Our customers run pillar and radial drills and keep losing time to worn chuck mountings.
We need a Morse taper drill chuck arbor to carry their existing keyed chucks in their existing spindles.

1. **Volume and cost:** 4,000 a year, in batches among other sizes. Factory cost is 15 euros or less each.
2. **Spindle:** No. 4 Morse socket to DIN 228 and ISO 296, 31.267 mm at the gauge plane in its mouth, tapering 1 in 19.254 on diameter. The round bore runs at least 107 mm behind that plane. Beyond it there is only a cross slot 12.2 mm wide. Whatever enters the slot may be 11.9 mm thick and 24.5 mm across at most, and may reach 117.5 mm behind the plane before the joint is driven home. There is no drawbar.
3. **Chuck:** JT3 bore to ISO 239, 20.599 mm at the mouth and 18.951 mm at 30.956 mm deep, with 1 mm free beyond.
4. **Work:** drilling, reaming and countersinking, up to a 20 mm drill in mild steel: 5 kN thrust and 30 N m. The torque must also hold when thrust vanishes at breakthrough. Users can seat the joints with up to 12 kN.
5. **Lost grip:** 30 N m must not spin it in the spindle.
6. **Removal:** from the spindle by a drift with an 8.3 degree slope. The chuck must come off too; users already own forked wedges that suit a 5 to 7 mm gap.
7. **Headroom:** chuck back within 15 mm of the gauge plane.
8. **Run-out:** 0.015 mm at most, chuck seat to spindle seat.
9. **Life:** 2,500 changes without breakage or scored seats.
10. **Storage:** six months in an unheated store without rust.
11. **Maker:** a turning and grinding shop with its own hardening. Tooling for this item may cost 1,000 euros at most.

**Design reasoning**

## What has to hold, and when

Two tapered joints carry everything. While the drill cuts, 5 kN of thrust presses both together. At breakthrough the thrust disappears but torque can remain, so the grip must then come from the seating push.

The half-angles are 1.49 degrees at the spindle and 1.52 degrees at the chuck. Their tangents are about 0.026 and 0.027. Dry steel friction is about 0.1 to 0.2, so both joints stay locked after the push ends.

For a cone, holding torque = friction × push × mean radius ÷ (sin + friction × cos of the half-angle). With friction at 0.15:

- Chuck end, mean radius 9.9 mm: 0.15 × 9.9 ÷ 0.177 = 8.4 N m per kN.
- Spindle end, mean radius 14.4 mm: 0.15 × 14.4 ÷ 0.176 = 12.3 N m per kN.

Under 5 kN of thrust they hold about 42 and 61 N m. After a 12 kN seating push they hold about 100 and 147 N m. The chuck joint is the weaker one in both cases.

The cones must be the only axial stops. If a shoulder or an end touched first, the joint could not tighten.

## One piece, with the chuck close to the spindle

| Choice | Option | Result |
|---|---|---|
| Construction | **One solid piece** | Both cones can be ground about the same axis |
| | Separate nose on a 20 mm spigot, pressed into the shank | Leaves at most a 5.8 mm wall, adds a precise bore and spigot, and puts another fit into the 0.015 mm run-out |
| Chuck removal | **Plain shoulder for the wedges** | Chuck back sits 12.5 mm from the gauge plane |
| | Jacking nut 10 mm thick, beyond a shoulder at 6.5 mm | Chuck back at 16.5 mm or more, past the 15 mm limit |
| Blank | **Round bar** | Needs no dies |
| | Forging | Dies would exceed the 1,000 euro tooling limit, and every fitting face would still need machining |

From the tip, the gauge plane lies at 117.5 mm, the shoulder at 124 mm and the nose end at 161 mm. The shoulder therefore stands 6.5 mm past the gauge plane, outside the socket. The seated chuck's back is at 161 − 30.956 = 130.04 mm, which leaves a 6.04 mm wedge gap.

Both cones keep the full digits of their standards. An error of 0.01 mm on diameter shifts either seat by about 0.19 mm along the axis.

## A tang that stops slip and takes the drift

The shank ends in a tang 24 mm across with two flats 11.8 mm apart. That leaves 0.4 mm total play in the slot, and 0.1 mm below the 11.9 mm limit for growth in hardening. The friction joint drives the arbor. The tang meets the slot walls only if that joint slips.

As a cautious estimate, I take only the rectangle inside the tang's rounded section, 20.9 × 11.8 mm. At 30 N m its shear stress is 30,000 ÷ (0.24 × 20.9 × 11.8²) = about 43 MPa. The steel's core yields at about 590 MPa, or 0.58 × 590 = about 340 MPa in shear.

Each flat is parallel for 15 mm, then runs out in an 8 mm radius. This avoids a notch at the root, and the cut ends on the lead-in slope before it can touch the Morse cone. The round bore reaches to within 10.5 mm of the tip, so the parallel part covers all the engagement in the narrow slot.

The tip slopes back at 8.3 degrees to match the drift, and its outer corners have a 2.5 mm radius. A flat land 10 mm across remains round the centre hole. It gives the lathe a length stop.

## The neck between shoulder and nose

A grinding wheel cannot finish a cone right into a corner. The neck is therefore 20 mm in diameter, about 0.38 mm a side below the start of the nose. A 30 degree ramp leads up to the nose, which begins 3 mm from the shoulder. The shoulder corner has a 1.2 mm radius, which suits a turning tool and avoids a sharp root in hardened steel.

While both joints grip, this is the smallest section that carries the full torque. Its shear stress is 16 × 30,000 ÷ (π × 20³) = 19 MPa. The 12 kN seating push adds 12,000 ÷ 314 = 38 MPa of compression. Even trebled for the notch at the corner, they combine to √(114² + 3 × 57²) = about 150 MPa. Against the core's 590 MPa, neither calls for a thicker neck.

Outside the corner radius and inside the 0.8 mm rim chamfer, the wedges have a flat ring from 22.4 to 30 mm in diameter.

## Hard cones on a core that survives a hammer

The cones need a hard skin against scoring, and the tang needs a tough core under drift blows.

| Steel | Verdict |
|---|---|
| **Case-hardening steel 16MnCr5** | Hard skin, tough core, easy to turn before hardening |
| Bearing steel hardened through | Hard cones, but a brittle tang |
| Heat-treated alloy steel left machinable | Tough tang, but cones that score more easily |

I aim for a 0.8 mm case at about 58 HRC. Grinding removes about 0.2 mm a side from the cones and leaves 0.6 mm of case.

## Making both cones run true

| Piece | Material | Processes | What they ask of the shape |
|---|---|---|---|
| Arbor, 1 off | 16MnCr5 | Turn from bar, mill tang, deburr, case-harden, grind cones, oil | Centre holes, wheel run-out, rounded inside corners |

The blank is 35 mm bar sawn to 164 mm, about 1.24 kg. The finished arbor is about 0.67 kg, so 0.57 kg becomes swarf. That is acceptable without dies to pay for.

The sequence protects the datums:

1. Face and centre-drill the nose end.
2. Grip the bar, face to length, centre-drill the other end, then turn the tang and Morse cone.
3. Grip the still-round tang in soft jaws with its land on a stop. Support the other end with the tailstock and turn the nose, neck and shoulder. With a 20 mm grip, the free length is 141 mm, or 5.9 tang diameters.
4. Mill both flats in one set-up with a cutter just under 8 mm in radius, then deburr.
5. Carburise, quench and temper.
6. Clean up the centres and grind both cones between them.

The centre holes have 60 degree seats 6.7 mm across at the mouth and 3.2 mm pilots. At the tang they leave 2.55 mm of metal to each flat. They stay in the finished arbor for later run-out checks.

Only the cones are ground. The tang, neck and faces stay as hardened, which saves grinding time. Oil protects the arbor in storage. Plating would alter the fits.

## Bought parts and fitting

No finished parts are bought in, and there is no factory assembly. The user wipes all four tapers dry, retracts the chuck jaws and seats the chuck on the nose. The tang is then lined up with the slot and the shank driven home.

## Check against the brief

| Need | Verdict |
|---|---|
| 1. Volume, cost | Process suits 4,000 a year. Cost not costed, to be worked out against 15 euros before release; one piece, bar stock and grinding only the cones serve it |
| 2. Spindle | Cone and tang section met: 31.267 mm at the gauge plane, 1 in 19.254; tang 11.8 mm thick, 24 mm across, against 11.9 and 24.5 mm. Reach open: the tip at 117.5 mm is right on its limit, so the tang must be shortened by the tolerances on its length and the cone's seat |
| 3. Chuck | Met: 20.599 to 18.951 mm over 30.956 mm, less a 0.8 mm end chamfer; nose end stays within the free depth |
| 4. Work | Met by calculation at friction 0.15: about 42 N m under thrust (39 at friction 0.1), about 100 N m after 12 kN seating, against 30 N m; grip to be tested |
| 5. Lost grip | Met by calculation: tang at about 43 MPa under 30 N m, against 340 MPa |
| 6. Removal | Met on geometry: 8.3 degree tip, 6.04 mm wedge gap for wedges that suit 5 to 7 mm |
| 7. Headroom | Met: 12.5 mm of the 15 mm allowed |
| 8. Run-out | To be tested; both cones share their grinding centres |
| 9. Life | To be tested with repeated drift blows |
| 10. Storage | To be tested with the oil film |
| 11. Maker | Processes suit the shop and need no dies; tooling not costed, its sum against 1,000 euros also due before release |

Some trade-offs remain. Under overload the chuck joint slips first, and the tang cannot protect it. Oil left on the cones lowers their grip. With no drawbar, the arbor is unsuitable for side milling.

design.py (build123d, millimetres) builds the pieces and their assembly, and ends with product, the parts list, where each made piece names the folder of its shop programs. Its other words: order: each copy with the way it comes from, and how far; stands: false if it is held, hung or bolted down; mounted: what a wall, door or bench holds; part_of: the larger machine; yearly: how many are made in a year; spec: the ratings, loads, sizes and flows of such a product.

FILE: design.py
"""Drill chuck arbor: a Morse 4 shank with tang and a JT3 nose, in one piece of hardened and ground steel."""
from math import atan, cos, degrees, radians, sin, tan

from build123d import *


LENGTH = 161  # along X, from the tang's tip
CHAMFER = 0.8
RAMP_ANGLE = 30  # where each cone rises from the smaller diameter before it

# Shank: MT4 to DIN 228 form B, for the machine's socket
MORSE_D = 31.267
MORSE_TAPER = 1 / 19.254
GAUGE_X = 117.5
CONE_X = 24
SHOULDER_X = 124

# Tang: MT4, for the socket's cross slot
TANG_D = 24
TANG_THICK = 11.8  # 11.9 h13, with room to grow in the quench
TANG_LENGTH = 23
RUN_OUT_R = 8
TIP_R = 2.5
TIP_ANGLE = 8.3  # the slope of the ejecting drift
TIP_LAND_D = 10  # flat round the centre hole

# Nose: JT3 to ISO 239, for the chuck's bore
NOSE_LARGE_D = 20.599
NOSE_SMALL_D = 18.951
NOSE_SEAT = 30.956

# Neck: relief for the grinding wheel between shoulder and nose
NECK_D = 20
NECK_WIDTH = 3
NECK_R = 1.2

# Centre holes in both ends: DIN 332 A 3.15 x 6.7, the pilot at the nearest stock drill
PILOT_D = 3.2
PILOT_DEPTH = 6
PILOT_POINT = 118
CENTRE_D = 6.7
CENTRE_ANGLE = 60


def morse_r(x):
    return (MORSE_D - (GAUGE_X - x) * MORSE_TAPER) / 2


def nose_r(x):
    return (NOSE_SMALL_D + (LENGTH - x) * (NOSE_LARGE_D - NOSE_SMALL_D) / NOSE_SEAT) / 2


def cone_height(d, angle):
    return d / 2 / tan(radians(angle / 2))


NOSE_X = SHOULDER_X + NECK_WIDTH
RAMP = tan(radians(RAMP_ANGLE))
TANG_RAMP_X = CONE_X - (morse_r(CONE_X) - TANG_D / 2) / RAMP
NECK_RAMP_X = NOSE_X - (nose_r(NOSE_X) - NECK_D / 2) / RAMP
PILOT_TIP = PILOT_DEPTH + cone_height(PILOT_D, PILOT_POINT)
SEAT_DEPTH = cone_height(CENTRE_D - PILOT_D, CENTRE_ANGLE)


def make_arbor():
    tip = ((TANG_D - TIP_LAND_D) / 2 * tan(radians(TIP_ANGLE)), TANG_D / 2)
    rim = (SHOULDER_X, morse_r(SHOULDER_X))
    root = (SHOULDER_X, NECK_D / 2)
    end = (LENGTH, nose_r(LENGTH))
    with BuildPart() as arbor:
        # Turned body: tang, Morse cone, shoulder, neck and nose
        with BuildSketch():
            with BuildLine():
                Polyline((0, 0), (0, TIP_LAND_D / 2), tip, (TANG_RAMP_X, TANG_D / 2), (CONE_X, morse_r(CONE_X)), rim,
                         root, (NECK_RAMP_X, NECK_D / 2), (NOSE_X, nose_r(NOSE_X)), end, (LENGTH, 0), close=True)
            make_face()
            fillet(vertices().sort_by_distance(tip)[0], TIP_R)
            fillet(vertices().sort_by_distance(root)[0], NECK_R)
            chamfer([vertices().sort_by_distance(corner)[0] for corner in (rim, end)], CHAMFER)
        revolve(axis=Axis.X)

        # The tang's two flats, each running out in a radius
        with BuildSketch(Plane.XZ):
            with Locations((0, TANG_THICK / 2)):
                RectangleRounded(2 * TANG_LENGTH, MORSE_D, RUN_OUT_R, align=(Align.CENTER, Align.MIN))
            mirror(about=Plane.XZ)
        extrude(amount=MORSE_D / 2, both=True, mode=Mode.SUBTRACT)

        # Centre holes, on which both cones are ground
        with BuildSketch():
            with BuildLine():
                Polyline((0, 0), (0, CENTRE_D / 2), (SEAT_DEPTH, PILOT_D / 2), (PILOT_DEPTH, PILOT_D / 2), (PILOT_TIP, 0), close=True)
            make_face()
            mirror(about=Plane.YZ.offset(LENGTH / 2))
        revolve(axis=Axis.X, mode=Mode.SUBTRACT)
    return arbor.part


TILT = atan(MORSE_TAPER / 2)
LYING = Location((0, 0, morse_r(0) * cos(TILT)), (0, -degrees(TILT), 0))
TO_NOSE = Vector(cos(TILT), 0, sin(TILT))


def on_axis(x):
    return list(LYING.position + TO_NOSE * x)


if __name__ == "__main__":
    assembly = Compound(children=[
        LYING * make_arbor(),  # Arbor-1
    ])

product = {
    "name": "Drill chuck arbor, MT4 with tang to JT3",
    "yearly": 4000,
    "part_of": "drilling machine",
    "stands": False,
    "mounted": ["Arbor-1"],  # wedged in the spindle's socket by its Morse cone
    # Only the two cones are ground; tang, neck and faces stay dull, as hardened; one finish for all
    "pieces": {"Arbor": {"folder": "arbor", "material": "case-hardening steel 16MnCr5", "finish": "ground steel"}},
    "order": [{"put": ["Arbor-1"]}],
    "spec": {
        "size": [LENGTH, 2 * morse_r(SHOULDER_X), 2 * morse_r(SHOULDER_X)],
        "grams": 670,
        "mates": [["Arbor-1", "MT4 shank", on_axis(GAUGE_X), list(TO_NOSE)],
                  ["Arbor-1", "JT3 arbor", on_axis(LENGTH - NOSE_SEAT), list(TO_NOSE)]],
        # Thrust of a 20 mm drill in mild steel, and the push that seats both cones so that they hold over 90 N m.
        # The drill's 30 N m also passes through the cones, by friction; only the axial loads are listed
        "loads": [{"on": "Arbor-1", "newtons": newtons, "way": list(-TO_NOSE), "at": on_axis(LENGTH - NOSE_SEAT / 2)}
                  for newtons in (5000, 12000)],
    },
}
